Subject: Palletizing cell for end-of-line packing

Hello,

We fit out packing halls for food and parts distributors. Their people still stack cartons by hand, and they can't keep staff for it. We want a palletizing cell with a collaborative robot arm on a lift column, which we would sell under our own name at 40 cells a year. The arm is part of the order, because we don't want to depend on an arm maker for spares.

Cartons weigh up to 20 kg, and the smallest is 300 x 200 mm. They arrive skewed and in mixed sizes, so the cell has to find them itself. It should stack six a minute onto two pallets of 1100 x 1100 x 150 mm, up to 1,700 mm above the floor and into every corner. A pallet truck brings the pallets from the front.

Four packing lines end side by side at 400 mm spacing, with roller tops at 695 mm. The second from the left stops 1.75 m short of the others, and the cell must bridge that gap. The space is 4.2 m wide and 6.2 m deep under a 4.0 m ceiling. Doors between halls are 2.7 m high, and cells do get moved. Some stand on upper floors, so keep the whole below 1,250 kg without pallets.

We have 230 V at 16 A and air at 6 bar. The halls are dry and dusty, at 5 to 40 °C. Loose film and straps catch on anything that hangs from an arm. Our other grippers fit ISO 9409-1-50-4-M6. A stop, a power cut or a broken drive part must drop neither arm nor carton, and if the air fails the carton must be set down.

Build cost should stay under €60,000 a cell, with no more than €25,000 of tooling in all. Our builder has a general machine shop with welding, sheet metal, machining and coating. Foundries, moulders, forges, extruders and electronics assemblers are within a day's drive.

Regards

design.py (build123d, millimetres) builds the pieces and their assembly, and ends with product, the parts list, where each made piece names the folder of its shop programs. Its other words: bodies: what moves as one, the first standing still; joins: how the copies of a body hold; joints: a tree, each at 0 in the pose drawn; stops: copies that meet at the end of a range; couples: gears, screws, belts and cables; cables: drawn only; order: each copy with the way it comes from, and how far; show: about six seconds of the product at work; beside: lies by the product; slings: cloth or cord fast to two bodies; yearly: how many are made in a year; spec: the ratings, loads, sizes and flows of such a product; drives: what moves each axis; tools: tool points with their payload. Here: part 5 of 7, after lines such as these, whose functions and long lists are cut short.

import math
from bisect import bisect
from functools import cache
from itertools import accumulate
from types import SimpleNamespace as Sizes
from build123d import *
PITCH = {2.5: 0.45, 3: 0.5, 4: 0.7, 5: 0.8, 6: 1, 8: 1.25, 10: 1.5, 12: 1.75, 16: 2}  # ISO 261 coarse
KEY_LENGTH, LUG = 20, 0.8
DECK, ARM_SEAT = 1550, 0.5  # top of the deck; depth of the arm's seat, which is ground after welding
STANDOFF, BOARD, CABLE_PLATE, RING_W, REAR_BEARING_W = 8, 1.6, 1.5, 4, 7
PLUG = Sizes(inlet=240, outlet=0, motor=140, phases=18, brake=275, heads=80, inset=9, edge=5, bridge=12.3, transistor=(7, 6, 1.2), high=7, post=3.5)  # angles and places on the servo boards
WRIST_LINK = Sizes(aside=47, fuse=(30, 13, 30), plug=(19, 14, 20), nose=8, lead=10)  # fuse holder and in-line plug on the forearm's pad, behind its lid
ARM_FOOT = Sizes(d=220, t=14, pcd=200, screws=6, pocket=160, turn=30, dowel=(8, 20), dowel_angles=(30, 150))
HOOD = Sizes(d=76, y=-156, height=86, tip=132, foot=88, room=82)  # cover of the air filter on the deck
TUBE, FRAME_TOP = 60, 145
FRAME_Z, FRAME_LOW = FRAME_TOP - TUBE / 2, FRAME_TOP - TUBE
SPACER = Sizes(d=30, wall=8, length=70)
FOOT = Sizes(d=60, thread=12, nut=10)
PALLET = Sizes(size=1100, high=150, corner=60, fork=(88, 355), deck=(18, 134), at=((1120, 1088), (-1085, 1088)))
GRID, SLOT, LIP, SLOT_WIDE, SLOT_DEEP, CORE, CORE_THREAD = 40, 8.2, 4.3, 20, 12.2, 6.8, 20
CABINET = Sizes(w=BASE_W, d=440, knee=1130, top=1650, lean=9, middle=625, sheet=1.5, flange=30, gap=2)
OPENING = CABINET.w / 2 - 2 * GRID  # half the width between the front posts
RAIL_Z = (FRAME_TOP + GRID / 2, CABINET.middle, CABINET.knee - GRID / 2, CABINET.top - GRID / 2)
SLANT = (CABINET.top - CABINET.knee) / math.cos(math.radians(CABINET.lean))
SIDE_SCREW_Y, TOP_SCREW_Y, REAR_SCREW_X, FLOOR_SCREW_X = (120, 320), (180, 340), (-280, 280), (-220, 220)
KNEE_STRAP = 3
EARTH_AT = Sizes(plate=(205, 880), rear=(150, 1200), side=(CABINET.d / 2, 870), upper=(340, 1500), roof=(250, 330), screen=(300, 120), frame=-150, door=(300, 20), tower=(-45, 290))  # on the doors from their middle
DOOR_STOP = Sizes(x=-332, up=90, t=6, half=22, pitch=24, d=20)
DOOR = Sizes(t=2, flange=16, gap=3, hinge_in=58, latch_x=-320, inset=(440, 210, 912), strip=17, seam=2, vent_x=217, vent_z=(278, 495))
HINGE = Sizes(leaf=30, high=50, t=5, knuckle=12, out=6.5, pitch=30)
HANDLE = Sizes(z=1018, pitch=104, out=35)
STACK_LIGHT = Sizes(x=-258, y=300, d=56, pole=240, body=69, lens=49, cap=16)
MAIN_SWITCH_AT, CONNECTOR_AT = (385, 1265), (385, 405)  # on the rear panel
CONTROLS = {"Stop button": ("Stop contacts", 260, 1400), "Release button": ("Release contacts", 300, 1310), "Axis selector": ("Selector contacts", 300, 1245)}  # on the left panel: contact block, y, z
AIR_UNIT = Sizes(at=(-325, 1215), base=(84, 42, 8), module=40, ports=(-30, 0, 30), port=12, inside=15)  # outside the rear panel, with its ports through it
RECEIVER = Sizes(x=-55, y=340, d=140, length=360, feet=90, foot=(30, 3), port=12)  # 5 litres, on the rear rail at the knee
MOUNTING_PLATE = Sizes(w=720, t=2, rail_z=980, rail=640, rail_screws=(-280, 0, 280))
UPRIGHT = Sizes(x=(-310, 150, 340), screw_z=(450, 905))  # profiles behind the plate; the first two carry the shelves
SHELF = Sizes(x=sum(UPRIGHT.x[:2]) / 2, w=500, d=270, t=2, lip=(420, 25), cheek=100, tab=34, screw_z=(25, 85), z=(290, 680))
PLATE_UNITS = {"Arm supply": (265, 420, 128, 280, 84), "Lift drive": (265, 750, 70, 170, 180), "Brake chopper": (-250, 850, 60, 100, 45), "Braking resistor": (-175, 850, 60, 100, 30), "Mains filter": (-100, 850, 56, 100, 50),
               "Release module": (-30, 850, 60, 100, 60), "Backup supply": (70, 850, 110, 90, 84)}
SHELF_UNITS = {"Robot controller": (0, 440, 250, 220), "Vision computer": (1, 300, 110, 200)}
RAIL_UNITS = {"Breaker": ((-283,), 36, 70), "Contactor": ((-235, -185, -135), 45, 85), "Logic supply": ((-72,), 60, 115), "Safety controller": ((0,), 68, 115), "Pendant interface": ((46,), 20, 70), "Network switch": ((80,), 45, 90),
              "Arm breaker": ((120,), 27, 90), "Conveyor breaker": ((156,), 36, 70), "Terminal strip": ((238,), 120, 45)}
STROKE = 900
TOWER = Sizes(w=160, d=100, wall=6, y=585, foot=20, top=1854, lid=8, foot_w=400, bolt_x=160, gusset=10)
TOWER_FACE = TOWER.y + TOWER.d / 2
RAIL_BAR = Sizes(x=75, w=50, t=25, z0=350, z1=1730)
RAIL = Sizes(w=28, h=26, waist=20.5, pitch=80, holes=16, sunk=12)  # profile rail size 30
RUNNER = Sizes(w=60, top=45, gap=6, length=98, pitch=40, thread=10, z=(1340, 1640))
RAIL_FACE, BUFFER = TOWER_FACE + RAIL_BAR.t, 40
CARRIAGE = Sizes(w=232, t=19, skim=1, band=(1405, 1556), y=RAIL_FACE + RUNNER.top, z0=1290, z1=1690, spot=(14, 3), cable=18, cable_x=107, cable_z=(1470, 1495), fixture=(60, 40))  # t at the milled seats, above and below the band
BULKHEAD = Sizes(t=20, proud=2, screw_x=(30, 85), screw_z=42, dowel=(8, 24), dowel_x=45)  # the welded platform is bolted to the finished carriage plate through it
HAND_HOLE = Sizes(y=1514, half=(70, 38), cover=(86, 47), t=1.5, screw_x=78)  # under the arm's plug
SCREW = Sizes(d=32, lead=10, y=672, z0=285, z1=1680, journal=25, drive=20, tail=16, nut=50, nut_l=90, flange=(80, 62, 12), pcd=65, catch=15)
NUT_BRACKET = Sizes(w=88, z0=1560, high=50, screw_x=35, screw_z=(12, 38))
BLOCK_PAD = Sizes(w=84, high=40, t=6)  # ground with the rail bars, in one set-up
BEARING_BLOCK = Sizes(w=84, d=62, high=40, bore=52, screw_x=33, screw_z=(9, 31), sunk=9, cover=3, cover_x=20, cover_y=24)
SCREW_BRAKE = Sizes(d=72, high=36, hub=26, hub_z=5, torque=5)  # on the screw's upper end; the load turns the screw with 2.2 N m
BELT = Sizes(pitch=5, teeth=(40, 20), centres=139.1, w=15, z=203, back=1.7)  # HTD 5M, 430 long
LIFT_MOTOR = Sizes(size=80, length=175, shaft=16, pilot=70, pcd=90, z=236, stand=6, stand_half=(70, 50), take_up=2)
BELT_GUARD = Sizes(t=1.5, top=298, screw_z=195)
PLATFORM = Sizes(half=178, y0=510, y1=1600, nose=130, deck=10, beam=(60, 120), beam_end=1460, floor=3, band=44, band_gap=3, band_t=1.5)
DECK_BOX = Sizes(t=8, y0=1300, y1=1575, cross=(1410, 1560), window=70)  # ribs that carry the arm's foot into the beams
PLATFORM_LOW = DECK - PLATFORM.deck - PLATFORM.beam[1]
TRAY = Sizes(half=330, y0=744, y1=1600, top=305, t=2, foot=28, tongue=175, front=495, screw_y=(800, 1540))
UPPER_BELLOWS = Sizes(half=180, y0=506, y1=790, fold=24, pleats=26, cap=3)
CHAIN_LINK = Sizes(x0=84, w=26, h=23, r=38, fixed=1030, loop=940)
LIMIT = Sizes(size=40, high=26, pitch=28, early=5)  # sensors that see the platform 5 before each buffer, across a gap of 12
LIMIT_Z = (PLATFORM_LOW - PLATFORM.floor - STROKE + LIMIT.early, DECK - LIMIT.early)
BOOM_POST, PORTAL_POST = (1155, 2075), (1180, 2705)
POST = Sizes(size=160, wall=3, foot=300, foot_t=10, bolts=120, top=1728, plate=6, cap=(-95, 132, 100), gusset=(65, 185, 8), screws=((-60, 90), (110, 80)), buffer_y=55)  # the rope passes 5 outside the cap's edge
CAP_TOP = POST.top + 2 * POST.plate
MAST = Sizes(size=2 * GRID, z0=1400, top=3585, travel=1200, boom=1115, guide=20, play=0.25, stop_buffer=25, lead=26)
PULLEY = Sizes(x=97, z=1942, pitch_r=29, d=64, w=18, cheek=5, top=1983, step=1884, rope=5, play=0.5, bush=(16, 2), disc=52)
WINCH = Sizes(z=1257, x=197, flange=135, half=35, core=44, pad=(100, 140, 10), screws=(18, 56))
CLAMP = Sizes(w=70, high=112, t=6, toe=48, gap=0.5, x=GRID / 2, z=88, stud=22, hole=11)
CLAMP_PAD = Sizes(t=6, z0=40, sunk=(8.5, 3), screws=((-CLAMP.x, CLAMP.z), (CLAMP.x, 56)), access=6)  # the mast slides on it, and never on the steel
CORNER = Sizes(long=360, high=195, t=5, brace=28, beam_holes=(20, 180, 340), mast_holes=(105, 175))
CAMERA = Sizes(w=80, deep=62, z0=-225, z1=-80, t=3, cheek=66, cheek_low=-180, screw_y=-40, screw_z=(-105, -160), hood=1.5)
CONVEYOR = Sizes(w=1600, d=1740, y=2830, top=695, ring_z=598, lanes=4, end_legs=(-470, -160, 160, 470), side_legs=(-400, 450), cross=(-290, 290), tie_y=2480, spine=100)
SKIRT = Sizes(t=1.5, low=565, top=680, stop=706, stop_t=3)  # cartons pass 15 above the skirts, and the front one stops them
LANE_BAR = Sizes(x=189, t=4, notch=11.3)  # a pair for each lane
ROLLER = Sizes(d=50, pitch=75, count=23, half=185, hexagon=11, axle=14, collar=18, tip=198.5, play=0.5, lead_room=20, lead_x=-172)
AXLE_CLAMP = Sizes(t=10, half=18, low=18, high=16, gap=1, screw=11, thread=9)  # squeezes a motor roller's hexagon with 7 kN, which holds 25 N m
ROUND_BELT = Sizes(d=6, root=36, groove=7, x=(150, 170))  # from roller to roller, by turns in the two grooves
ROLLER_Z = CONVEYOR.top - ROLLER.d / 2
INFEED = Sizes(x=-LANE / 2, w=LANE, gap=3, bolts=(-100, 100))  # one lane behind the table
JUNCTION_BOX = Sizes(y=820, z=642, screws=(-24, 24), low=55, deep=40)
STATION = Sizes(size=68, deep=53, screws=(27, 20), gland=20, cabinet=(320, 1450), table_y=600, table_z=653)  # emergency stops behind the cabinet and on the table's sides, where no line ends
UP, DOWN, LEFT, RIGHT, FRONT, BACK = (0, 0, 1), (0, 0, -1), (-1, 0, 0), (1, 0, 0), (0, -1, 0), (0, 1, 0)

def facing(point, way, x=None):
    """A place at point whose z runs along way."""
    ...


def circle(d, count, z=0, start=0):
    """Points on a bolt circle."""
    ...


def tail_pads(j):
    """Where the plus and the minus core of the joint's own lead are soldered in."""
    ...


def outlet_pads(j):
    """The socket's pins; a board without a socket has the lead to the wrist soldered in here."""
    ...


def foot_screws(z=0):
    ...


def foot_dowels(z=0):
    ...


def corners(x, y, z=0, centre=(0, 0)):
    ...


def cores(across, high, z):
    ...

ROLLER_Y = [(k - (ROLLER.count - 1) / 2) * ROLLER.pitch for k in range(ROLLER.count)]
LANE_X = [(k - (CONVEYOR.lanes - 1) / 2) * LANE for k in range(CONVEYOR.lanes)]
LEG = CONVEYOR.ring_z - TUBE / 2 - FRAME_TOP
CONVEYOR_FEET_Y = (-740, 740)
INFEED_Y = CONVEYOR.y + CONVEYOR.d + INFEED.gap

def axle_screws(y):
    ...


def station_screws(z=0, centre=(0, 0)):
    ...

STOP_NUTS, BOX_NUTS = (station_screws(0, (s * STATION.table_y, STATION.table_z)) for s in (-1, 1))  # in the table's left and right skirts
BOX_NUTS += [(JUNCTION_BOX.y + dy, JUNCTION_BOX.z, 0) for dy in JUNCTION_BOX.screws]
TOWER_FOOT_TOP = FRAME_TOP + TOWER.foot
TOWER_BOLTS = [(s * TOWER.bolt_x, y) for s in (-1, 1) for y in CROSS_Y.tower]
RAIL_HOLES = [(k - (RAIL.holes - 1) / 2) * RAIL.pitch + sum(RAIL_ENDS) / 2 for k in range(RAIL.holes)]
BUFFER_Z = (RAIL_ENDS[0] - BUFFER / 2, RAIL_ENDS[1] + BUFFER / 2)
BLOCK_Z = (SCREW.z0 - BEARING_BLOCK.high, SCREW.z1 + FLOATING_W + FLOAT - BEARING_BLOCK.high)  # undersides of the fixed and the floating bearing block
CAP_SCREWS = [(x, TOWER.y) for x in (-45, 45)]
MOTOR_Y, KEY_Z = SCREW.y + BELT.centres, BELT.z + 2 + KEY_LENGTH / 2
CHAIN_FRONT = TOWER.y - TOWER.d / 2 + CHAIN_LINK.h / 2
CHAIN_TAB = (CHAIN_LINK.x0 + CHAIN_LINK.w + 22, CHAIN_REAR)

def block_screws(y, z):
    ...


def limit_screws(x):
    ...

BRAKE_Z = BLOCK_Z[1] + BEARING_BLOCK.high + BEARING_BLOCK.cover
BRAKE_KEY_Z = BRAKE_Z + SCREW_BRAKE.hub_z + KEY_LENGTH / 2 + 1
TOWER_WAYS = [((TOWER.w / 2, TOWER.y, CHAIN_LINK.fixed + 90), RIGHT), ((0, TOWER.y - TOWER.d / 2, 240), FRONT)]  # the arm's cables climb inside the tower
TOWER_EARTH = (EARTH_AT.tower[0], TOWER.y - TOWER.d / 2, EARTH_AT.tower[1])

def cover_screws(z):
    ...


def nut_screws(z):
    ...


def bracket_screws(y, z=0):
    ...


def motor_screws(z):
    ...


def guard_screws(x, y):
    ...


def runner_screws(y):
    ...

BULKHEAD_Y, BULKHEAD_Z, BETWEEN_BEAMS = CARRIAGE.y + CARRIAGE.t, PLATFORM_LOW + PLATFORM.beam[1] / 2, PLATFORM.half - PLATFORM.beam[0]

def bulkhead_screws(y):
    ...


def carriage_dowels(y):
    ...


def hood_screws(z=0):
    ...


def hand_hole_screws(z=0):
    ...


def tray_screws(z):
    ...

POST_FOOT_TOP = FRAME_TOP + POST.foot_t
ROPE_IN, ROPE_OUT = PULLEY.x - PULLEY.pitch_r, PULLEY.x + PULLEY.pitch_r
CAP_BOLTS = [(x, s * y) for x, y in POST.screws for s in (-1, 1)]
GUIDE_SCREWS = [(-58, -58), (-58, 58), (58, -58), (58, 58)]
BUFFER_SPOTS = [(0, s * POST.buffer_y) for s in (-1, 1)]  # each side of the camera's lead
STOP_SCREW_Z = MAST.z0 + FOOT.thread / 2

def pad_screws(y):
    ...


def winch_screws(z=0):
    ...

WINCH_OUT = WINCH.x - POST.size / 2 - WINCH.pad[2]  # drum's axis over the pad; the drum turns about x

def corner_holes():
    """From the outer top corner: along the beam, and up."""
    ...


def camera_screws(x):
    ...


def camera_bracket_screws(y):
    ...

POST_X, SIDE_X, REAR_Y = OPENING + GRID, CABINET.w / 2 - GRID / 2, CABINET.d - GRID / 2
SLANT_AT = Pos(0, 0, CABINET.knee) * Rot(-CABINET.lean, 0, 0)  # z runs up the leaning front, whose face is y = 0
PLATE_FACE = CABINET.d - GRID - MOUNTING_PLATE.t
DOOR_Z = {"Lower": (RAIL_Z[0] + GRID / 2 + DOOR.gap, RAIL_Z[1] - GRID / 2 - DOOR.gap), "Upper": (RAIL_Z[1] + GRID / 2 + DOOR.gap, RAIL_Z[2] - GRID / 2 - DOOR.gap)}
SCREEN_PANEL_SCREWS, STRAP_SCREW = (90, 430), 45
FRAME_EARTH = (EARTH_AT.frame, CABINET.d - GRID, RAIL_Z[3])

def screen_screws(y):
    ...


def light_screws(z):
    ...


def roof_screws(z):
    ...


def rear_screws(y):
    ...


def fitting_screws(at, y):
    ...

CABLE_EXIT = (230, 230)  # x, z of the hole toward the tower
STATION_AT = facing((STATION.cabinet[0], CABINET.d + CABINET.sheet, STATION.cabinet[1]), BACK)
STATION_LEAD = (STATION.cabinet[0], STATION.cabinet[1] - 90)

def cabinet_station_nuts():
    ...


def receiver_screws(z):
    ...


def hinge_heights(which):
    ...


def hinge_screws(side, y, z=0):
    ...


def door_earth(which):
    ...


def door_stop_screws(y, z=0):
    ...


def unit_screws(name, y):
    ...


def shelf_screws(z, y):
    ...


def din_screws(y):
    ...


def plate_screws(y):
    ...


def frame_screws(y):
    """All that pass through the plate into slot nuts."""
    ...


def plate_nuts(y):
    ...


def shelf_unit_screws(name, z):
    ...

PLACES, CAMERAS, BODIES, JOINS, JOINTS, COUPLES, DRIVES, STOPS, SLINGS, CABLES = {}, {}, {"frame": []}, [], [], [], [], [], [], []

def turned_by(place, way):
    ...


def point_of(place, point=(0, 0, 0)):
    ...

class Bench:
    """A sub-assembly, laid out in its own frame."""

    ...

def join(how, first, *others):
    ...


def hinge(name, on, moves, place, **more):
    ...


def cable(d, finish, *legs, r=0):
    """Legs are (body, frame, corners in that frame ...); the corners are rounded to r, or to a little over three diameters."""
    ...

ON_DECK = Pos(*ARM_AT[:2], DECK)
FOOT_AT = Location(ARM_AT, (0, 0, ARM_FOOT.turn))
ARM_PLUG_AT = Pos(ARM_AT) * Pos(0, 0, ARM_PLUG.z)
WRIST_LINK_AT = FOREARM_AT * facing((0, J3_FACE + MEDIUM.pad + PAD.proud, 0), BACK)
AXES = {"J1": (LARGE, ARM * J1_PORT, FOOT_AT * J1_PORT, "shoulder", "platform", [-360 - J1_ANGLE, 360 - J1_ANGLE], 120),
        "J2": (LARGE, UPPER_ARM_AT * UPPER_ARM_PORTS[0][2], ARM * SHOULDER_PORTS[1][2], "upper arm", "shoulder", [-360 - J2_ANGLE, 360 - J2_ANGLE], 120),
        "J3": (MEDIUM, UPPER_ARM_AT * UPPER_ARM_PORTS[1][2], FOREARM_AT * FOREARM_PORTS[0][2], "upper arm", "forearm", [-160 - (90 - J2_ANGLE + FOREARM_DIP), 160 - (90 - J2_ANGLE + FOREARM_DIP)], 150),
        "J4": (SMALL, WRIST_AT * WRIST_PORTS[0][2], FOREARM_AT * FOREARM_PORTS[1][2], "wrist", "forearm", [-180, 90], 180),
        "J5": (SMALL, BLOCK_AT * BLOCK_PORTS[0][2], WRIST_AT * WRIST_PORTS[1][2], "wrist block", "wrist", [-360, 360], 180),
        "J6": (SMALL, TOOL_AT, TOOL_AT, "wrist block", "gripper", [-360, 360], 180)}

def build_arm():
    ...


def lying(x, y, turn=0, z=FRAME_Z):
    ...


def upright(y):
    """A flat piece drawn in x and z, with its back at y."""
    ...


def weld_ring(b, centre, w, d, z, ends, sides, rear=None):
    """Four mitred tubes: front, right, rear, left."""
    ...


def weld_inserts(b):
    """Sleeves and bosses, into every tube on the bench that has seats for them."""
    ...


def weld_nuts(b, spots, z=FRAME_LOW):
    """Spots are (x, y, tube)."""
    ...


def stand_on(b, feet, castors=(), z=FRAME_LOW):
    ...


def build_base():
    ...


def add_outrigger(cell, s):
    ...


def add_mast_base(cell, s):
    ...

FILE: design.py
def add_station(bench, place):
    """An emergency stop on a sheet with clinch nuts; the gland looks along the place's y."""
    b = bench.within(place)
    b.unit([("Stop station", "frame"), ("Stop station head", "frame")])
    b.screws("Cap", 4, 10, station_screws(4), UP, travel=100)


def axle_clamp_at(x):
    return facing((x - LANE_BAR.x, 0, ROLLER_Z), RIGHT)


def add_lane(b, name, x, bars, seat):
    """A motor roller in the middle drives the others; five 20 kg cartons and the belts take 60 N of its 96."""
    middle, shells, bodies = ROLLER.count // 2, [], []
    for k, y in enumerate(ROLLER_Y):
        piece, turning = ("Motor roller", name) if k == middle else ("Roller", f"{name} roller {k + 1}")
        place = facing((x, y, ROLLER_Z), RIGHT)
        axle, shell = b.unit([(f"{piece} axle", "frame"), (piece, turning)], place)
        hinge(turning, "frame", turning, b.frame * place)
        shells.append(shell)
        bodies.append(turning)
        if k == middle:
            clamp = b.within(axle_clamp_at(x))
            join("clamp", axle, seat, clamp.put("Axle cap", Rot(0, 0, 180), BACK))
            clamp.screws("Cap", 4, 25, axle_screws(AXLE_CLAMP.high), BACK)
            DRIVES.append({"joint": name, "by": [axle, shell], "rated": 2.4, "peak": 6, "speed": 850, "brake": False})
        else:
            join("rests", axle, *bars)
    for k in sorted(range(ROLLER.count - 1), key=lambda k: abs(k + 0.5 - middle)):
        belt = b.copy("Round belt", facing((x + ROUND_BELT.x[k % 2], ROLLER_Y[k] + ROLLER.pitch / 2, ROLLER_Z), RIGHT))
        b.steps.append({"put": [belt], "in_place": "wound"})  # each is looped over its rollers as they are laid in
        follows, drive = (k, k + 1) if k < middle else (k + 1, k)
        COUPLES.append({"follows": bodies[follows], "drive": bodies[drive], "between": [shells[follows], shells[drive]], "belt": belt})


def build_conveyor(name, at, w, lanes, low_ends, high_ends, end_legs, right_skirt, rear_skirt, table=False):
    """A roller bed on two rings of tube; lanes are {name: x}, and the two skirts (piece, its clinch nuts)."""
    c, b = CONVEYOR, Bench(name, at)
    x, y = (w - TUBE) / 2, (c.d - TUBE) / 2
    low = weld_ring(b, (0, 0), w, c.d, FRAME_Z, low_ends[0], "Conveyor foot tube", low_ends[1])
    if table:
        b.weld("Conveyor spine", lying(0, 0, 90, FRAME_TOP + c.spine / 2), low[0], low[2])
    spots = [[(dx, -y) for dx in end_legs], [(x, dy) for dy in c.side_legs], [(dx, y) for dx in end_legs], [(-x, dy) for dy in c.side_legs]]
    legs = [[b.weld("Conveyor leg", facing((*p, FRAME_TOP + LEG / 2), BACK, UP), under) for p in row] for row, under in zip(spots, low)]
    front, right, rear, left = high = weld_ring(b, (0, 0), w, c.d, c.ring_z, high_ends, "Conveyor side tube")
    for row, over in zip(legs, high):
        join("weld", over, *row)
    weld_inserts(b)
    across = [front, rear, *(b.weld("Conveyor cross tube", lying(0, dy, 0, c.ring_z), right, left) for dy in c.cross * table)]
    seats = [[left], *[across] * (2 * len(lanes) - 2), [right]]
    bar_x = [dx + side for dx in lanes.values() for side in (-LANE_BAR.x - LANE_BAR.t, LANE_BAR.x)]
    bars = [b.weld("Lane bar", facing((dx, 0, 0), RIGHT), *under) for dx, under in zip(bar_x, seats)]  # set by a gauge to the rollers' shoulders
    jaws = [b.weld("Axle seat", axle_clamp_at(dx), bar) for dx, bar in zip(lanes.values(), bars[::2])]  # lined up by a hexagon bar in the notches
    skirts = [(("Stop skirt", STOP_NUTS) if table else ("Side skirt", ()), facing((-w / 2, 0, 0), LEFT, FRONT), left), (right_skirt, facing((w / 2, 0, 0), RIGHT), right), (rear_skirt, facing((0, c.d / 2, 0), BACK, LEFT), rear)]
    for (piece, nuts), place, under in skirts:
        if nuts:
            s = Bench(piece.lower(), at * place)
            s.clinch(sheet := s.put(piece), 4, nuts, DOWN)
            b.within(place).take(s)
        else:
            sheet = b.within(place).put(piece)
        join("weld", sheet, under)
    if table:
        b.weld("End skirt", upright(-c.d / 2), front, *bars, way=FRONT)
    feet = [(s * x, dy, under) for s, under in ((1, low[1]), (-1, low[3])) for dy in CONVEYOR_FEET_Y]
    weld_nuts(b, feet)
    stand_on(b, feet)
    for k, (lane, dx) in enumerate(lanes.items()):
        add_lane(b, lane, dx, bars[2 * k:2 * k + 2], jaws[k])
    return b


TABLE_LANES = dict(zip(("left conveyor", "conveyor", "right conveyor", "far right conveyor"), LANE_X))


def build_table():
    c, j = CONVEYOR, JUNCTION_BOX
    b = build_conveyor("table", Pos(0, c.y, 0), c.w, TABLE_LANES, ("Conveyor end tube", "Conveyor tie tube"), "Conveyor end tube", c.end_legs, ("Box skirt", BOX_NUTS), ("Rear skirt", ()), table=True)
    box = b.within(facing((c.w / 2 + SKIRT.t, j.y, j.z), RIGHT))
    box.put("Junction box")
    box.screws("Cap", 4, 10, [(x, 0, 4) for x in j.screws], UP, travel=50)
    for s in (-1, 1):
        add_station(b, facing((s * (c.w / 2 + SKIRT.t), STATION.table_y, STATION.table_z), (s, 0, 0), (0, -s, 0)))
    return b


def build_infeed():
    return build_conveyor("infeed", Pos(INFEED.x, INFEED_Y, 0), INFEED.w, {"infeed": 0}, ("Infeed tie tube", "Infeed end tube"), "Infeed end tube", (), ("Side skirt", ()), ("Infeed skirt", ()))

def add_lift(cell):
    b = Bench("tower")
    foot = b.put("Tower foot", (0, 0, FRAME_TOP))
    tower = b.weld("Tower", Location(), foot)
    weld_inserts(b)
    for turn in (0, 180):
        b.weld("Tower gusset", Pos(0, TOWER.y, TOWER_FOOT_TOP) * Rot(0, 0, turn) * facing((TOWER.w / 2, 5, 0), FRONT), foot, tower)
    b.weld("Tower lid", (0, 0, TOWER.top), tower)
    tracks = [facing((s * RAIL_BAR.x, RAIL_FACE, 0), BACK, UP) for s in (-1, 1)]
    for track in tracks:
        b.weld("Rail bar", track, tower, way=BACK)
    for z in BLOCK_Z:
        b.weld("Block pad", facing((0, TOWER_FACE, z + BEARING_BLOCK.high / 2), BACK), tower, way=BACK)
    b.weld("Motor stand", (0, MOTOR_Y, LIFT_MOTOR.z), foot)
    for point, way in TOWER_WAYS:
        b.bush(tower, 30, point, way)
    b.put("Earth lug", facing(TOWER_EARTH, FRONT, DOWN), FRONT, 14)
    b.screws("Button", 5, 8, [Vector(TOWER_EARTH) - Vector(0, LUG)], FRONT)
    for track in tracks:
        t = b.within(track)
        t.put("Guide rail")
        t.screws("Cap", 8, 35, [(z, 0, RAIL.h - RAIL.sunk) for z in RAIL_HOLES], UP)
        runners = t.each("Guide block", [(z, 0, 0) for z in RUNNER.z], RIGHT, 620, "platform")
        buffers = t.each("End buffer", [(z, 0, 0) for z in BUFFER_Z])
        t.screws("Cap", 8, 35, [(z, 0, RAIL.h - RAIL.sunk) for z in BUFFER_Z], UP)
    STOPS.extend({"joint": "lift", "at": at, "between": [runner, buffer]} for at, runner, buffer in zip((-STROKE, 0), runners, buffers))
    s = Bench("ball screw", Pos(0, SCREW.y, 0))
    screw, nut = s.step([s.copy("Ball screw", body="lift screw"), s.copy("Ball nut", (0, 0, NUT_BRACKET.z0), "platform")])
    s.put("Ball nut bracket", (0, 0, NUT_BRACKET.z0), travel=200, body="platform")
    under_nut = NUT_BRACKET.z0 - SCREW.flange[2] - SCREW.catch
    s.put("Safety nut", (0, 0, under_nut), DOWN, 1360, "platform")
    s.screws("Cap", 8, 50, nut_screws(under_nut), DOWN, "platform")
    s.put("Bearing cover", (0, 0, SCREW.z0), DOWN, 120)
    fixed, _ = s.unit([("Thrust pair inner ring", "lift screw"), ("Thrust pair outer ring", "frame")], Pos(0, 0, SCREW.z0 - 30), DOWN)
    s.put("Fixed bearing block", (0, 0, BLOCK_Z[0]), DOWN)
    s.put("Lock nut", (0, 0, SCREW.z0 - 30), DOWN, body="lift screw")
    s.put("Floating bearing block", (0, 0, BLOCK_Z[1]))
    floating, _ = s.unit([("Floating inner ring", "lift screw"), ("Floating outer ring", "frame")], Pos(0, 0, SCREW.z1))
    s.put("Bearing cover", (0, 0, BLOCK_Z[1] + BEARING_BLOCK.high))
    s.screws("Button", 5, 12, cover_screws(SCREW.z0 + BEARING_BLOCK.cover), UP)
    s.put("Motor key", (0, 0, BRAKE_KEY_Z), BACK, 10, "lift screw")
    _, brake_hub_ = s.unit([("Screw brake", "frame"), ("Screw brake hub", "lift screw")], Pos(0, 0, BRAKE_Z))
    s.screws("Cap", 5, 50, cover_screws(BRAKE_Z + SCREW_BRAKE.high), UP)
    join("glue", screw, brake_hub_)  # the key carries the torque, and retaining compound keeps the hub at its height
    s.put("Screw key", (0, 0, KEY_Z), BACK, 10, "lift screw")
    big = s.put("Screw pulley", (0, 0, BELT.z), DOWN, body="lift screw")
    s.screws("Set", 5, 6, [(SCREW.drive / 2 + 6, 0, BELT.z + BELT.w + 8)], RIGHT, "lift screw")
    join("press", screw, fixed, floating)
    b.take(s, BACK, 45)
    for z in BLOCK_Z:
        b.screws("Cap", 8, 70, block_screws(TOWER_FACE + BLOCK_PAD.t + BEARING_BLOCK.d - BEARING_BLOCK.sunk, z), BACK)
    m = Bench("lift motor", Pos(0, MOTOR_Y, 0))
    motor = m.unit([("Lift motor", "frame"), ("Lift motor shaft", "lift rotor")], Pos(0, 0, LIFT_MOTOR.z))
    m.put("Motor key", (0, 0, KEY_Z), BACK, 10, "lift rotor")
    small = m.put("Motor pulley", (0, 0, BELT.z), DOWN, body="lift rotor")
    m.screws("Set", 5, 6, [(LIFT_MOTOR.shaft / 2 + 6, 0, BELT.z + BELT.w + 8)], RIGHT, "lift rotor")
    b.take(m)
    b.within(m.frame).screws("Cap", 6, 25, motor_screws(LIFT_MOTOR.z + 10), UP, travel=200)
    b.within(m.frame).nuts(6, motor_screws(LIFT_MOTOR.z - LIFT_MOTOR.stand), DOWN)
    b.steps.append({"put": [belt := b.copy("Timing belt", (0, SCREW.y, BELT.z))], "in_place": "wound"})  # it is endless, and goes up over both pulleys from below
    for k, hand in ((1, "Right"), (-1, "Left")):
        b.put(f"{hand} belt guard", way=(k, 0, 0))
        b.screws("Button", 6, 10, guard_screws(k * (LIFT_MOTOR.stand_half[0] + BELT_GUARD.t), MOTOR_Y), (k, 0, 0))
    b.each("Limit switch", [facing((-TOWER.w / 2, TOWER.y, z), LEFT, UP) for z in LIMIT_Z], LEFT)
    b.screws("Cap", 5, 25, limit_screws(7 - TOWER.w / 2 - LIMIT.high), LEFT, travel=40)
    cell.take(b)
    cell.bolts(16, 100, TOWER.foot + TUBE, [(*p, TOWER_FOOT_TOP) for p in TOWER_BOLTS], UP)
    tray = cell.put("Tray", travel=1700)
    cell.screws("Button", 6, 10, tray_screws(FRAME_TOP + TUBE + TRAY.t), UP)
    chain = cell.put("Drag chain", way=RIGHT)
    cell.screws("Button", 5, 10, [(TOWER.w / 2 + 5, CHAIN_FRONT + 8, CHAIN_LINK.fixed + 15)], RIGHT)

    p = Bench("platform", body="platform")
    bulkhead = p.put("Bulkhead", upright(BULKHEAD_Y + BULKHEAD.t))
    beams = [p.weld("Platform beam", lying(k * (PLATFORM.half - PLATFORM.beam[0] / 2), (PLATFORM.y0 + PLATFORM.beam_end) / 2, 90, PLATFORM_LOW + PLATFORM.beam[1] / 2), bulkhead, way=(k, 0, 0)) for k in (-1, 1)]
    deck = p.weld("Deck", (0, 0, DECK - PLATFORM.deck), bulkhead, *beams, travel=200)
    ribs = [p.weld("Deck rib", facing((x, 0, 0), RIGHT), beam, deck, way=DOWN, travel=200) for x, beam in zip((-BETWEEN_BEAMS, BETWEEN_BEAMS - DECK_BOX.t), beams)]
    for y in DECK_BOX.cross:
        p.weld("Deck cross rib", upright(y + DECK_BOX.t), deck, *ribs, way=DOWN, travel=200)
    f = Bench("platform floor", body="platform")
    floor = f.put("Platform floor", (0, 0, PLATFORM_LOW - PLATFORM.floor))
    f.clinch(floor, 5, [(*CHAIN_TAB, PLATFORM_LOW)], UP)
    p.take(f, DOWN, 200)
    join("weld", floor, bulkhead, *beams)
    p.weld("Platform front", upright(PLATFORM.y0), *beams, way=FRONT)
    for k in range(3):
        p.weld("Platform band", (0, 0, DECK - PLATFORM.band - k * (PLATFORM.band + PLATFORM.band_gap)), *beams, way=BACK, travel=1200)
    for piece, q in zip(("Foot dowel", "Foot diamond pin"), foot_dowels(-ARM_FOOT.dowel[1] / 2)):  # the round one locates the arm, and the other only clocks it
        join("press", deck, p.within(FOOT_AT).put(piece, q, UP, 30))
    c = Bench("carriage plate", body="platform")
    carriage = c.put("Carriage plate", upright(BULKHEAD_Y))
    for piece, q in zip(("Carriage dowel", "Carriage diamond pin"), carriage_dowels(BULKHEAD_Y - BULKHEAD.dowel[1] / 2)):  # the diamond pin's waist looks toward the round one
        join("press", carriage, c.put(piece, facing(q, BACK), BACK, 30))
    p.take(c, FRONT, 20)
    p.then((0, 0, 400))
    p.screws("Cap", 10, 35, bulkhead_screws(BULKHEAD_Y + BULKHEAD.t), BACK)
    p.then((0, 120, 0), (0, 0, -200))
    on_top = p.within(ON_DECK)
    h = Bench("air filter", ON_DECK * Pos(0, HOOD.y, 0), "platform")
    h.put("Filter hood")
    h.put("Air filter", way=DOWN)
    on_top.take(h)
    on_top.screws("Cap", 4, 16, hood_screws(-PLATFORM.deck), DOWN, travel=160)
    cell.take(p, BACK, 5)
    cell.then((0, 0, 650))
    cell.screws("Cap", 8, 25, runner_screws(BULKHEAD_Y - CARRIAGE.spot[1]), BACK, "platform")
    cell.screws("Cap", 8, 35, bracket_screws(BULKHEAD_Y, NUT_BRACKET.z0), BACK, "platform")
    cell.screws("Button", 5, 10, [(*CHAIN_TAB, PLATFORM_LOW - PLATFORM.floor - 5)], DOWN, "platform")
    upper = cell.put("Upper bellows", travel=400)
    cap = cell.put("Bellows cap", (0, 0, TOWER.top + TOWER.lid))
    cell.screws("Button", 6, 10, [(*q, TOWER.top + TOWER.lid + UPPER_BELLOWS.cap) for q in CAP_SCREWS], UP)
    cell.steps.append({"put": [lower := cell.copy("Lower bellows", body="platform")], "in_place": "opened"})  # it has a zip down one side, which is not drawn
    join("glue", upper, cap, deck)  # the end frames of both bellows hold by adhesive hook-and-loop tape, and peel off for service
    join("glue", lower, tray, floor)
    SLINGS.extend([name, "frame", "platform"] for name in (lower, upper, chain))
    JOINTS.append({"name": "lift", "type": "slide", "on": "frame", "moves": "platform", "at": [0, SCREW.y, NUT_BRACKET.z0], "axis": UP, "range": [-STROKE, 0]})
    hinge("lift screw", "frame", "lift screw", Pos(0, SCREW.y, SCREW.z0 - 15))
    hinge("lift rotor", "frame", "lift rotor", Pos(0, MOTOR_Y, LIFT_MOTOR.z + 20))
    COUPLES.append({"follows": "lift screw", "drive": "lift", "ratio": -360 / SCREW.lead, "between": [screw, nut], "unit": True})
    COUPLES.append({"follows": "lift rotor", "drive": "lift screw", "between": [small, big], "belt": belt})
    DRIVES.append({"joint": "lift", "by": motor, "rated": 2700, "peak": 8000, "speed": 200, "brake": True})  # 2.39 N m x 2 through a 10 lead at 90%; the load is 1520 N


def add_post(cell, name, s, post, slide):
    """One post with its mast, which belongs to the body slide; gives its mast and the nut that clamps it."""
    at = Location((s * post[0], post[1], 0), (0, 0, 90 - 90 * s))
    b = Bench(name + " post", at)
    foot = b.put("Post foot", (0, 0, FRAME_TOP))
    column = b.weld("Post", Location(), foot)
    for turn in range(0, 360, 90):
        b.weld("Post gusset", Rot(0, 0, turn) * facing((POST.size / 2, POST.gusset[2] / 2, POST_FOOT_TOP), FRONT), foot, column)
    b.weld("Post collar", (0, 0, POST.top), column)
    b.weld("Winch pad", facing((POST.size / 2, 0, WINCH.z), RIGHT), column, way=RIGHT)
    b.weld("Weld nut", facing((-POST.size / 2, 0, STOP_SCREW_Z), LEFT), column, way=LEFT)
    b.bush(foot, 20, (0, 0, FRAME_TOP), DOWN)
    buffer, _ = b.each("Stop buffer", [(*p, POST_FOOT_TOP) for p in BUFFER_SPOTS], travel=1700)
    c = Bench(name + " cap", at)
    cap, gap, sheave = c.put("Post cap", (0, 0, POST.top + POST.plate)), PULLEY.w / 2 + PULLEY.play, facing((PULLEY.x, 0, PULLEY.z), BACK)
    for y in (-gap, gap + PULLEY.cheek):
        c.weld("Pulley cheek", upright(y), cap)
    jaws = [Rot(0, 0, 90 - 90 * s + turn) * Pos(0, -MAST.size / 2 - CLAMP_PAD.t - room, CAP_TOP) for turn, room in ((0, 0), (180, CLAMP.gap))]  # the front one takes the lever, the rear one is a back stop
    for jaw in jaws:
        c.weld("Clamp bracket", jaw, cap)
    for jaw in jaws:
        c.within(jaw).put("Clamp pad")
        c.within(jaw).screws("Button", 4, 8, pad_screws(CLAMP_PAD.t - CLAMP_PAD.sunk[1]), BACK, travel=20)
        c.then((0, 0, 100))
    r = Bench(name + " pulley", at * sheave)
    r.put("Pulley bush")
    r.put("Rope pulley", body=name + " pulley")
    c.take(r)
    c.put("Pulley disc", facing((PULLEY.x, -s * (gap + PULLEY.cheek), PULLEY.z), (0, -s, 0)), (0, -s, 0), 20)
    c.bolts(10, 45, 2 * gap + 3 * PULLEY.cheek, [(PULLEY.x, -s * (gap + 2 * PULLEY.cheek), PULLEY.z)], (0, -s, 0))
    c.put("Mast guide", (0, 0, POST.top + POST.plate - MAST.guide), DOWN)
    c.washered(6, 30, [(*p, POST.top + POST.plate - MAST.guide) for p in GUIDE_SCREWS], DOWN)
    m = Bench(name + " slide", at, slide)
    mast, shoe = m.put("Mast", (0, 0, MAST.z0)), m.put("Mast shoe", (0, 0, MAST.z0 - MAST.guide), DOWN)
    m.washered(8, 40, cores(2, 2, MAST.z0 - MAST.guide), DOWN)
    m.take(c, UP, 1900)
    b.take(m, UP, 420)
    b.screws("Cap", 6, 12, [(*p, CAP_TOP) for p in CAP_BOLTS], UP)
    stop, = b.screws("Cap", FOOT.thread, 30, [(-POST.size / 2 - FOOT.nut, 0, STOP_SCREW_Z)], LEFT)
    tip = facing((s * CLAMP.x, -s * (MAST.size / 2 + CLAMP_PAD.t + CLAMP.t), CAP_TOP + CLAMP.z), (0, -s, 0), (s, 0, 0))
    nut = b.put("Slot nut M8", tip * Location((0, 0, -CLAMP.t - CLAMP_PAD.t - LIP), (0, 0, 90)), travel=1750)
    b.put("Clamp lever", tip, (0, -s, 0), 30, name + " clamp")
    w = b.within(facing((POST.size / 2 + WINCH.pad[2], 0, WINCH.z), RIGHT))
    axis = facing((0, 0, WINCH_OUT), RIGHT)
    winch = w.step([w.copy("Winch frame"), w.copy("Winch drum", axis, name + " winch")])
    w.screws("Cap", 8, 14, winch_screws(5), UP, travel=200)
    cell.take(b)
    cell.within(at).bolts(16, 90, POST.foot_t + TUBE, corners(POST.bolts, POST.bolts, POST_FOOT_TOP), UP)
    JOINTS.append({"name": name + " clamp", "type": "screw", "on": "frame", "moves": name + " clamp", "at": point_of(at * tip), "axis": FRONT, "pitch": PITCH[8], "range": [0, 6 * 360], "comes_out": True})
    hinge(name + " winch", "frame", name + " winch", w.frame * axis, holds_by=winch)
    COUPLES.append({"follows": name + " winch", "drive": slide, "ratio": 360 / (math.pi * (WINCH.core + PULLEY.rope)), "cable": True})
    hinge(name + " pulley", "frame", name + " pulley", at * sheave)  # a free idler; in use the rope that runs over it turns it
    STOPS.extend([{"joint": slide, "at": 0, "between": [shoe, stop]}, {"joint": slide, "at": -MAST.travel, "between": [shoe, buffer]}])
    over = PULLEY.z + PULLEY.pitch_r
    cable(PULLEY.rope, "#606062 paint", (slide, at, (ROPE_IN, 0, MAST.z0 - MAST.guide)), ("frame", at, (ROPE_IN, 0, over), (ROPE_OUT - 2, 0, over)),
          (name + " winch", at, (WINCH.x - (WINCH.core + PULLEY.rope) / 2, 0, WINCH.z)), r=PULLEY.pitch_r)
    return mast, nut


def add_beam(cell, slide, piece, place, corner_frames, camera_at):
    """A boom or the crossbeam on its masts, with corner plates and camera."""
    b, lip = Bench(slide + " beam", body=slide), MAST.size / 2 - LIP
    beam = b.put(piece, place)
    b.within(place).bush(beam, 12, (0, -GRID, GRID), FRONT)
    if piece == "Crossbeam":
        b.within(camera_at).each("Slot nut M8", [facing(p, FRONT) for p in camera_bracket_screws(LIP)], RIGHT, 1300)
    rows = [(side, row) for side in (-1, 1) for row in (GRID / 2, 3 * GRID / 2)]
    for frame in corner_frames:
        cell.within(frame, slide).each("Short nut bar", [facing((row, 0, side * lip), (0, 0, side), FRONT) for side, row in rows], BACK, 150)
        b.within(frame).each("Long nut bar", [facing((0, -row, side * lip), (0, 0, side)) for side, row in rows], LEFT, 400)
        join("press", beam, b.within(frame).put("Profile cap", facing((0, -GRID, 0), LEFT), LEFT, 30))
    cell.take(b)
    for frame in corner_frames:
        c = cell.within(frame, slide)
        for side in (-1, 1):
            c.put("Corner plate", (0, 0, side * (MAST.size + CORNER.t) / 2 - CORNER.t / 2), (0, 0, side))
            c.screws("Button", 6, 16, [(*p, side * (MAST.size / 2 + CORNER.t)) for p in corner_holes()], (0, 0, side))
    c, CAMERAS[slide] = cell.within(camera_at, slide), camera_at
    c.bush(c.put("Camera bracket", way=FRONT), 12, (0, -CAMERA.t, -GRID), FRONT)
    c.screws("Button", 8, 14, camera_bracket_screws(-CAMERA.t), FRONT, travel=90)
    c.put("Camera", way=FRONT)
    c.put("Camera hood", way=FRONT)
    for side in (-1, 1):
        c.screws("Button", 4, 12, camera_screws(side * (CAMERA.w / 2 + CAMERA.t + CAMERA.hood)), (side, 0, 0))


def mast_joint(slide, post, clamps, mast, nut):
    JOINTS.append({"name": slide, "type": "slide", "on": "frame", "moves": slide, "at": [*post, CAP_TOP], "axis": UP, "range": [-MAST.travel, 0], "holds_by": [nut, mast],
                   "after": {"lift": -600, **{name + " clamp": 360 for name in clamps}}})


def add_masts(cell):
    """The portal's two winches are cranked together."""
    half, (x, y) = MAST.size / 2, BOOM_POST
    for s, name in ((1, "right mast"), (-1, "left mast")):
        mast_joint(name, (s * x, y), [name], *add_post(cell, name, s, BOOM_POST, name))
        add_beam(cell, name, "Boom", facing((s * x, y + half, MAST.top - half), FRONT), [facing((s * x, y + half, MAST.top), LEFT, FRONT)], Pos(s * x, y + half - MAST.boom, MAST.top))
    x, y = PORTAL_POST
    held = [add_post(cell, name, s, PORTAL_POST, "portal") for s, name in ((1, "right portal"), (-1, "left portal"))]
    mast_joint("portal", (x, y), ["right portal", "left portal"], *held[0])
    add_beam(cell, "portal", "Crossbeam", facing((x + half, y, MAST.top - half), LEFT, FRONT), [facing((s * (x + half), y, MAST.top), (0, s, 0), (-s, 0, 0)) for s in (1, -1)], Pos(0, y - half, MAST.top))


def member(bench, piece, place, length, fixings, ends=(), way=UP, travel=1600):
    """A profile with its slot nuts, at (point on a face, the face's normal), and with a screw in the core of each of its ends (0, 1), whose head slides in the post's slot."""
    along, b = turned_by(place, UP), Bench(f"{piece.lower()} {len(PLACES.get(piece, [])) + 1}", bench.frame)
    b.put(piece, place)
    if fixings:
        b.each("Slot nut M6", [facing(Vector(p) - Vector(n) * LIP, n, along) for p, n in fixings], along, length + 30)
    for end in ends:
        b.within(place).screws("Button", 8, 20, [(0, 0, length + LIP if end else -LIP)], UP if end else DOWN)
    bench.take(b, way, travel)


def add_door(cabinet, which):
    name, (z0, z1) = which.lower() + " door", DOOR_Z[which]
    b = Bench(name, body=name)
    leaf, stop = b.put(f"{which} door"), f"Door buffer-{list(DOOR_Z).index(which) + 1}"
    if which == "Upper":
        backing = b.weld("Inset frame", Pos(0, 0, DOOR.inset[2]) * upright(2 * DOOR.t), leaf, way=BACK)  # spot welded
        for piece in ("Door inset", "Inset strip"):
            b.weld(piece, Pos(0, 0, DOOR.inset[2]) * upright(DOOR.t), backing, way=FRONT)
    else:
        join("snap", leaf, *b.each("Filter fan", [(DOOR.vent_x, 0, z) for z in DOOR.vent_z], FRONT))
    b.earth(leaf, DOOR.t, door_earth(which), BACK)
    latch_at = Pos(DOOR.latch_x, 0, (z0 + z1) / 2)
    join("snap", leaf, b.put("Latch body", latch_at, FRONT))
    for z in hinge_heights(which):
        b.unit([("Hinge frame leaf", "frame"), ("Hinge door leaf", name)], Pos(0, 0, z), FRONT)
        b.screws("Button", 5, 16, hinge_screws(-1, -HINGE.t, z), FRONT)
        b.nuts(5, hinge_screws(-1, DOOR.t, z), BACK)
    cabinet.take(b, FRONT)
    cabinet.screws("Button", 6, 16, [p for z in hinge_heights(which) for p in hinge_screws(1, -HINGE.t, z)], FRONT)
    cabinet.put("Latch tongue", latch_at * Pos(0, 0, -28), BACK, 48, name + " latch")
    cabinet.then((60, 0, 0), (0, 0, CABINET.top))
    hinge(name, "frame", name, Pos(OPENING, -HINGE.out, hinge_heights(which)[0]), range=[0, 120], after={name + " latch": 90})
    STOPS.append({"joint": name, "at": 0, "between": [leaf, stop]})
    hinge(name + " latch", name, name + " latch", latch_at * facing((0, 10, -28), BACK), range=[0, 90])


def build_electrics():
    b = Bench("mounting plate")
    back = PLATE_FACE + MOUNTING_PLATE.t
    sheet = b.put("Mounting plate", upright(back))
    b.clinch(sheet, 5, plate_nuts(back), BACK)
    b.earth(sheet, MOUNTING_PLATE.t, (EARTH_AT.plate[0], back, EARTH_AT.plate[1]), FRONT)
    b.bush(sheet, 50, (CABLE_EXIT[0], PLATE_FACE, CABLE_EXIT[1]), FRONT)
    rail = b.put("Din rail", (0, PLATE_FACE, MOUNTING_PLATE.rail_z), FRONT)
    b.screws("Button", 5, 8, din_screws(PLATE_FACE - 1), FRONT)
    for name, (places, _, _) in RAIL_UNITS.items():
        join("snap", rail, *b.each(name, [(x, PLATE_FACE, MOUNTING_PLATE.rail_z) for x in places], FRONT))
    for name, (x, z, *_) in PLATE_UNITS.items():
        b.put(name, (x, PLATE_FACE, z), FRONT)
        b.screws("Button", 5, 8, unit_screws(name, PLATE_FACE - 2), FRONT, travel=220)
    return b


def add_shelves(cabinet):
    """They go in through the doors' openings, the upper one over the middle rail."""
    for name, (level, *_) in SHELF_UNITS.items():
        s = Bench(name.lower() + " shelf", Pos(SHELF.x, PLATE_FACE, SHELF.z[level]))
        s.clinch(s.put("Shelf"), 5, shelf_unit_screws(name, -SHELF.t), DOWN)
        s.put(name)
        s.screws("Button", 5, 8, shelf_unit_screws(name, 2), UP, travel=260)
        cabinet.take(s, FRONT, 75)
        cabinet.then(*[(0, 0, SHELF.cheek)] * level, (0, -CABINET.d, 0))
        cabinet.screws("Button", 6, 14, shelf_screws(SHELF.z[level], PLATE_FACE - SHELF.t), FRONT)


def add_rear_rail(bench, z, fixings, **how):
    c = CABINET
    faces = [(p, BACK) for p in rear_screws(c.d) if p[2] == z] + [(p, FRONT) for p in plate_screws(c.d - GRID) if p[2] == z]
    member(bench, "Rear rail", facing((GRID - c.w / 2, REAR_Y, z), RIGHT), c.w - 2 * GRID, fixings + faces, (0, 1), **how)


def build_rack():
    """Two rear rails with the uprights between them; it slides down between the rear posts."""
    b, low = Bench("rack"), RAIL_Z[0] + GRID / 2
    add_rear_rail(b, RAIL_Z[0], [((x, REAR_Y, FRAME_TOP), DOWN) for x in FLOOR_SCREW_X])
    for x in UPRIGHT.x:
        member(b, "Upright", Pos(x, REAR_Y, low), RAIL_Z[2] - GRID / 2 - low, [(p, FRONT) for p in frame_screws(CABINET.d - GRID) if p[0] == x], (0, 1), RIGHT, CABINET.w)
    add_rear_rail(b, RAIL_Z[2], [(p, UP) for p in receiver_screws(CABINET.knee)], way=RIGHT, travel=CABINET.w)
    return b


def build_cabinet():
    b, c, half = Bench("cabinet"), CABINET, GRID / 2
    stops = [sum(heights) / 2 + DOOR_STOP.up for heights in DOOR_Z.values()]
    for s in (-1, 1):
        fixings = [((s * SIDE_X, 0, HANDLE.z + k * HANDLE.pitch / 2), FRONT) for k in (-1, 1)] + [((s * (OPENING + half), GRID, c.knee - STRAP_SCREW - 20), BACK)]
        fixings += [(p, FRONT) for which in DOOR_Z for z in hinge_heights(which) for p in hinge_screws(1, 0, z) if s > 0]
        fixings += [(p, BACK) for z in stops for p in door_stop_screws(GRID, z) if s < 0]
        member(b, "Front post", Location((s * POST_X, half, FRAME_TOP), (0, 0, 90 - 90 * s)), c.knee, fixings)
    b.each("Rear post", [(s * SIDE_X, REAR_Y, FRAME_TOP) for s in (-1, 1)])
    b.take(build_rack(), UP, c.top)
    for level, z in enumerate(RAIL_Z):
        if level < 3:
            member(b, "Front rail", facing((-OPENING, half, z), RIGHT), 2 * OPENING, [((x, half, FRAME_TOP), DOWN) for x in FLOOR_SCREW_X if level == 0], (0, 1))
        else:
            add_rear_rail(b, z, [(FRAME_EARTH, FRONT)])
        for s in (-1, 1) * (level != 1):
            faces = [((s * SIDE_X, y, z + k * half), (0, 0, k)) for k in ((1,) if level == 0 else (-1, 1)) for y in (TOP_SCREW_Y if level == 3 else SIDE_SCREW_Y)]
            member(b, "Top rail" if level == 3 else "Side rail", facing((s * SIDE_X, c.d - GRID, z), FRONT), c.d - 2 * GRID, faces, (0,) if level == 3 else (0, 1))
    for z in stops:
        b.put("Door stop", Pos(0, 0, z) * upright(GRID + DOOR_STOP.t), BACK)
        b.screws("Button", 6, 16, door_stop_screws(GRID + DOOR_STOP.t, z), BACK)
        b.put("Door buffer", facing((DOOR_STOP.x, GRID, z), FRONT), FRONT)
    lean = b.within(SLANT_AT)
    for s in (-1, 1):
        strap_x = s * (OPENING + half)
        member(lean, "Leaning post", Pos(s * POST_X, 0, 0), SLANT, [((s * OPENING, half, z), (-s, 0, 0)) for z in SCREEN_PANEL_SCREWS] + [((strap_x, GRID, STRAP_SCREW), BACK)], way=(s, 0, 0), travel=200)
        b.put("Knee strap", (strap_x, 0, c.knee), BACK)
        b.screws("Button", 6, 14, [(strap_x, GRID + KNEE_STRAP, c.knee - STRAP_SCREW - 20)], BACK)
        lean.screws("Button", 6, 14, [(strap_x, GRID + KNEE_STRAP, STRAP_SCREW)], BACK)
        g = Bench(f"side panel {s + 2}", Location((s * c.w / 2, (1 - s) * c.d / 2, 0), (0, 0, 90 - 90 * s)))
        g.earth(g.put("Lower side panel"), c.sheet, (0, *EARTH_AT.side), LEFT)
        b.take(g, (s, 0, 0))
        g = Bench(f"upper panel {s + 2}", Pos(s * c.w / 2, 0, 0))
        g.earth(g.put("Upper right panel" if s > 0 else "Upper left panel"), c.sheet, (0, *EARTH_AT.upper), (-s, 0, 0))
        b.take(g, (s, 0, 0))
        for z, k, places in ((RAIL_Z[0], 1, SIDE_SCREW_Y), (RAIL_Z[2], -1, SIDE_SCREW_Y), (RAIL_Z[2], 1, SIDE_SCREW_Y), (RAIL_Z[3], -1, TOP_SCREW_Y)):
            b.screws("Button", 6, 12, [(s * SIDE_X, y, z + k * (half + c.sheet)) for y in places], (0, 0, k))
            b.then((-s * 100, 0, 0), (0, -c.d, 0))
        b.put("Bow handle", (s * SIDE_X, 0, HANDLE.z), FRONT)
        b.screws("Button", 6, 16, [(s * SIDE_X, -5, HANDLE.z + k * HANDLE.pitch / 2) for k in (-1, 1)], FRONT, travel=50)
    b.put("Frame earth lug", facing(FRAME_EARTH, FRONT, DOWN), FRONT, 14)
    b.screws("Button", 6, 12, [Vector(FRAME_EARTH) - Vector(0, LUG)], FRONT)  # the frame's faces are scraped bare here and at its joints
    for head, (contacts, y, z) in CONTROLS.items():
        b.put(head, facing((-c.w / 2, y, z), LEFT), LEFT)
        b.put(contacts, facing((c.sheet - c.w / 2, y, z), LEFT), RIGHT)
    b.take(build_electrics(), FRONT, 12)
    b.then((0, 0, c.top))
    for p in plate_screws(PLATE_FACE):
        b.screws("Button", 6, 12, [p], FRONT)
    add_shelves(b)
    b.put("Air receiver", way=BACK, travel=300)
    b.screws("Button", 6, 14, receiver_screws(c.knee + RECEIVER.foot[1]), UP)
    for which in DOOR_Z:
        add_door(b, which)
    g = Bench("screen", SLANT_AT)
    g.earth(g.put("Screen panel"), c.sheet, (EARTH_AT.screen[0], 0, EARTH_AT.screen[1]), BACK)
    join("glue", *g.unit([("Touch screen", "frame"), ("Screen glass", "frame")], way=FRONT))
    g.screws("Button", 4, 6, screen_screws(c.sheet), BACK, travel=60)
    lean.take(g, FRONT)
    for s in (-1, 1):
        lean.screws("Button", 6, 12, [(s * (OPENING - c.sheet), half, z) for z in SCREEN_PANEL_SCREWS], (-s, 0, 0))
    g, light = Bench("roof"), Pos(STACK_LIGHT.x, STACK_LIGHT.y, c.top + c.sheet)
    g.earth(g.put("Roof", (0, 0, c.top)), c.sheet, (*EARTH_AT.roof, c.top + c.sheet), DOWN)
    lenses = [g.copy(f"{colour} lens", light * Pos(0, 0, STACK_LIGHT.pole + STACK_LIGHT.body + k * STACK_LIGHT.lens)) for k, colour in enumerate(("Green", "Amber", "Red"))]
    g.step([g.copy("Stack light", light), *lenses])
    g.screws("Button", 4, 8, light_screws(c.top), DOWN)
    b.take(g)
    b.screws("Button", 6, 12, roof_screws(c.top + c.sheet), UP)
    g, back = Bench("rear panel"), c.d + c.sheet
    panel = g.put("Rear panel", upright(back))
    g.earth(panel, c.sheet, (EARTH_AT.rear[0], back, EARTH_AT.rear[1]), FRONT)
    g.clinch(panel, 4, cabinet_station_nuts(), FRONT)
    g.bush(panel, 12, (STATION_LEAD[0], back, STATION_LEAD[1]), BACK)
    add_station(g, STATION_AT)
    g.put("Cable grommet", facing((CABLE_EXIT[0], c.d, CABLE_EXIT[1]), BACK), BACK)
    for piece, at in (("Main switch", MAIN_SWITCH_AT), ("Supply connector", CONNECTOR_AT), ("Air unit", AIR_UNIT.at)):
        g.put(piece, (at[0], back, at[1]), BACK)
        g.screws("Button", 4, 8, fitting_screws(at, c.d), FRONT)
    b.take(g, BACK)
    b.screws("Button", 6, 12, rear_screws(back), BACK)
    return b

def build_cell():
    cell = Bench("cell")
    cell.take(build_base())
    for s in (-1, 1):
        add_outrigger(cell, s)
        add_mast_base(cell, s)
    add_lift(cell)
    cell.take(build_arm())
    for p in foot_screws(ARM_FOOT.t):
        cell.within(FOOT_AT, "platform").screws("Cap", 10, 25, [p], UP)
    cell.put("Arm plug", ARM_PLUG_AT, DOWN, 25, "platform")
    cell.then((0, 33, 0), (0, 0, -150))
    under = PLATFORM_LOW - PLATFORM.floor - HAND_HOLE.t
    cell.put("Hand hole cover", (0, 0, under), DOWN, body="platform")
    cell.screws("Button", 4, 6, hand_hole_screws(under), DOWN, "platform")
    cell.take(build_cabinet())
    cell.screws("Cap", 6, 70, [(x, y, FRAME_LOW) for x in FLOOR_SCREW_X for y in (GRID / 2, REAR_Y)], DOWN)
    cell.take(build_table(), UP, 800)
    cell.take(build_infeed(), UP, 800)
    ties = [(INFEED.x + x, CONVEYOR.y + CONVEYOR.d / 2, FRAME_Z) for x in INFEED.bolts]
    cell.each("M12 washer", [facing(p, BACK) for p in ties], DOWN, 60)
    cell.bolts(12, 140, 2 * TUBE + INFEED.gap, [(x, y - TUBE, z) for x, y, z in ties], FRONT)
    for s in (-1, 1):
        cell.put("Frame spacer", facing((s * CONVEYOR.w / 2, CONVEYOR.tie_y, FRAME_Z), (s, 0, 0)))
        cell.bolts(12, 220, 2 * TUBE + SPACER.length, [(s * (CONVEYOR.w / 2 + SPACER.length + TUBE), CONVEYOR.tie_y, FRAME_Z)], (s, 0, 0))
    add_masts(cell)
    cell.each("Pallet", [(*p, 0) for p in PALLET.at], FRONT, 1800)
    wire_cell()
    return cell


# ---------------------------------------------------------------- cables and air
WORLD = Location()
POWER, PLUS, SIGNAL, DATA, AIR, EARTH = "black rubber", "#8a2420 plastic", "#55555a plastic", "#26262a plastic", "#2a4a78 plastic", "#7a9a2a plastic"
TRUNK_X, UNDER_FRAMES = 185, 72  # the bundle up the cabinet; height of the cables tied under the frames
GROMMET_SPOTS = iter([(0, 0, 0), *circle(15, 6), *circle(26, 6, 0, 30), *circle(30, 6)])
# The arm's bus: two single cores of 6 mm2 as far as J3 and of 1.5 mm2 from there, and a lead with the 24 V and CAN pairs and the brakes' release core; lane is the place in the bundle, pin that in the plug
BUS = {"plus": Sizes(finish=PLUS, d=5, wrist=2.5, lane=1, pin=0), "minus": Sizes(finish=POWER, d=5, wrist=2.5, lane=0, pin=1), "signal": Sizes(finish=SIGNAL, d=4, wrist=3, lane=-1, pin=None)}


def backward(legs):
    return [(body_, frame, *points[::-1]) for body_, frame, *points in legs[::-1]]


def up_the_tube(axis, d, angle, behind, lane=0):
    """From behind the joint's output, up the far wall of its tube and over the cable plate toward angle."""
    j, at, _, housed, driven, _, _ = AXES[axis]
    frame, aside, top = at * Rot(0, 0, angle), lane * (d + 0.2), j.plate0 + CABLE_PLATE + d / 2 + 0.5
    far = -math.sqrt((j.tube[0] / 2 - j.tube[1] - d / 2 - 1.2) ** 2 - aside ** 2)
    return [(driven, frame, (far, aside, -behind)), (housed, frame, (far, aside, top), (j.tube[0] / 2 + 9, aside, top))]


def at_inlet(axis, core):
    """The end of a core of the joint's own lead, on its board."""
    j, at, _, housed, *_ = AXES[axis]
    board = at * Pos(0, 0, j.board0 + BOARD)
    if core.pin is None:
        return [(housed, board * Rot(0, 0, PLUG.inlet), (*j.signal[0], PLUG.high))]
    return [(housed, board * Pos(0, 0, j.tail[0] / 2 + 0.3), tail_pads(j)[core.pin])]


def at_outlet(axis, core, *ahead):
    """The start of a core toward the next joint, and a corner so far ahead of its plug."""
    j, at, _, housed, *_ = AXES[axis]
    board = at * Pos(0, 0, j.board0 + BOARD)
    if core.pin is None:
        x, y, z = *j.signal[1], PLUG.high
    elif j.socket:
        x, y, z = j.outlet[0] + (0.5 - core.pin) * j.socket.pitch, j.outlet[1] + j.socket.tail, j.socket.h / 2
    else:
        return [(housed, board * Pos(0, 0, core.wrist / 2), outlet_pads(j)[core.pin])]
    return [(housed, board * Rot(0, 0, PLUG.outlet), (x, y, z), *[(x, j.outlet[1] + j.socket.tail + more, j.socket.h / 2 - 0.5) for more in ahead])]


def to_inlet(axis, d, behind, core):
    return up_the_tube(axis, d, PLUG.inlet, behind, core.lane) + at_inlet(axis, core)


def wire_wrist_link(core):
    """From J3's board through its tube to the wrist's socket, the plus core by way of the fuse; gives the first leg behind the plug."""
    w, d, k, pad = WRIST_LINK, core.wrist, core.lane, ("forearm", WRIST_LINK_AT)
    start, z = backward(up_the_tube("J3", d, PLUG.outlet, 40, k) + at_outlet("J3", core)), w.lead + 1 + 4 * k
    if core is BUS["plus"]:
        cable(d, core.finish, *start, (*pad, (32, -25, 28), (32, -w.aside, w.lead), (w.fuse[0] / 2, -w.aside, w.lead)))
        start = [(*pad, (-w.fuse[0] / 2, -w.aside, w.lead), (-34, -w.aside, w.lead))]
    cable(d, core.finish, *start, (*pad, (-34, 20, z + 12), (-34, w.aside, z), (-w.plug[0], w.aside, z)))
    return (*pad, (w.plug[0] - w.nose, w.aside, z), (28, w.aside, z))
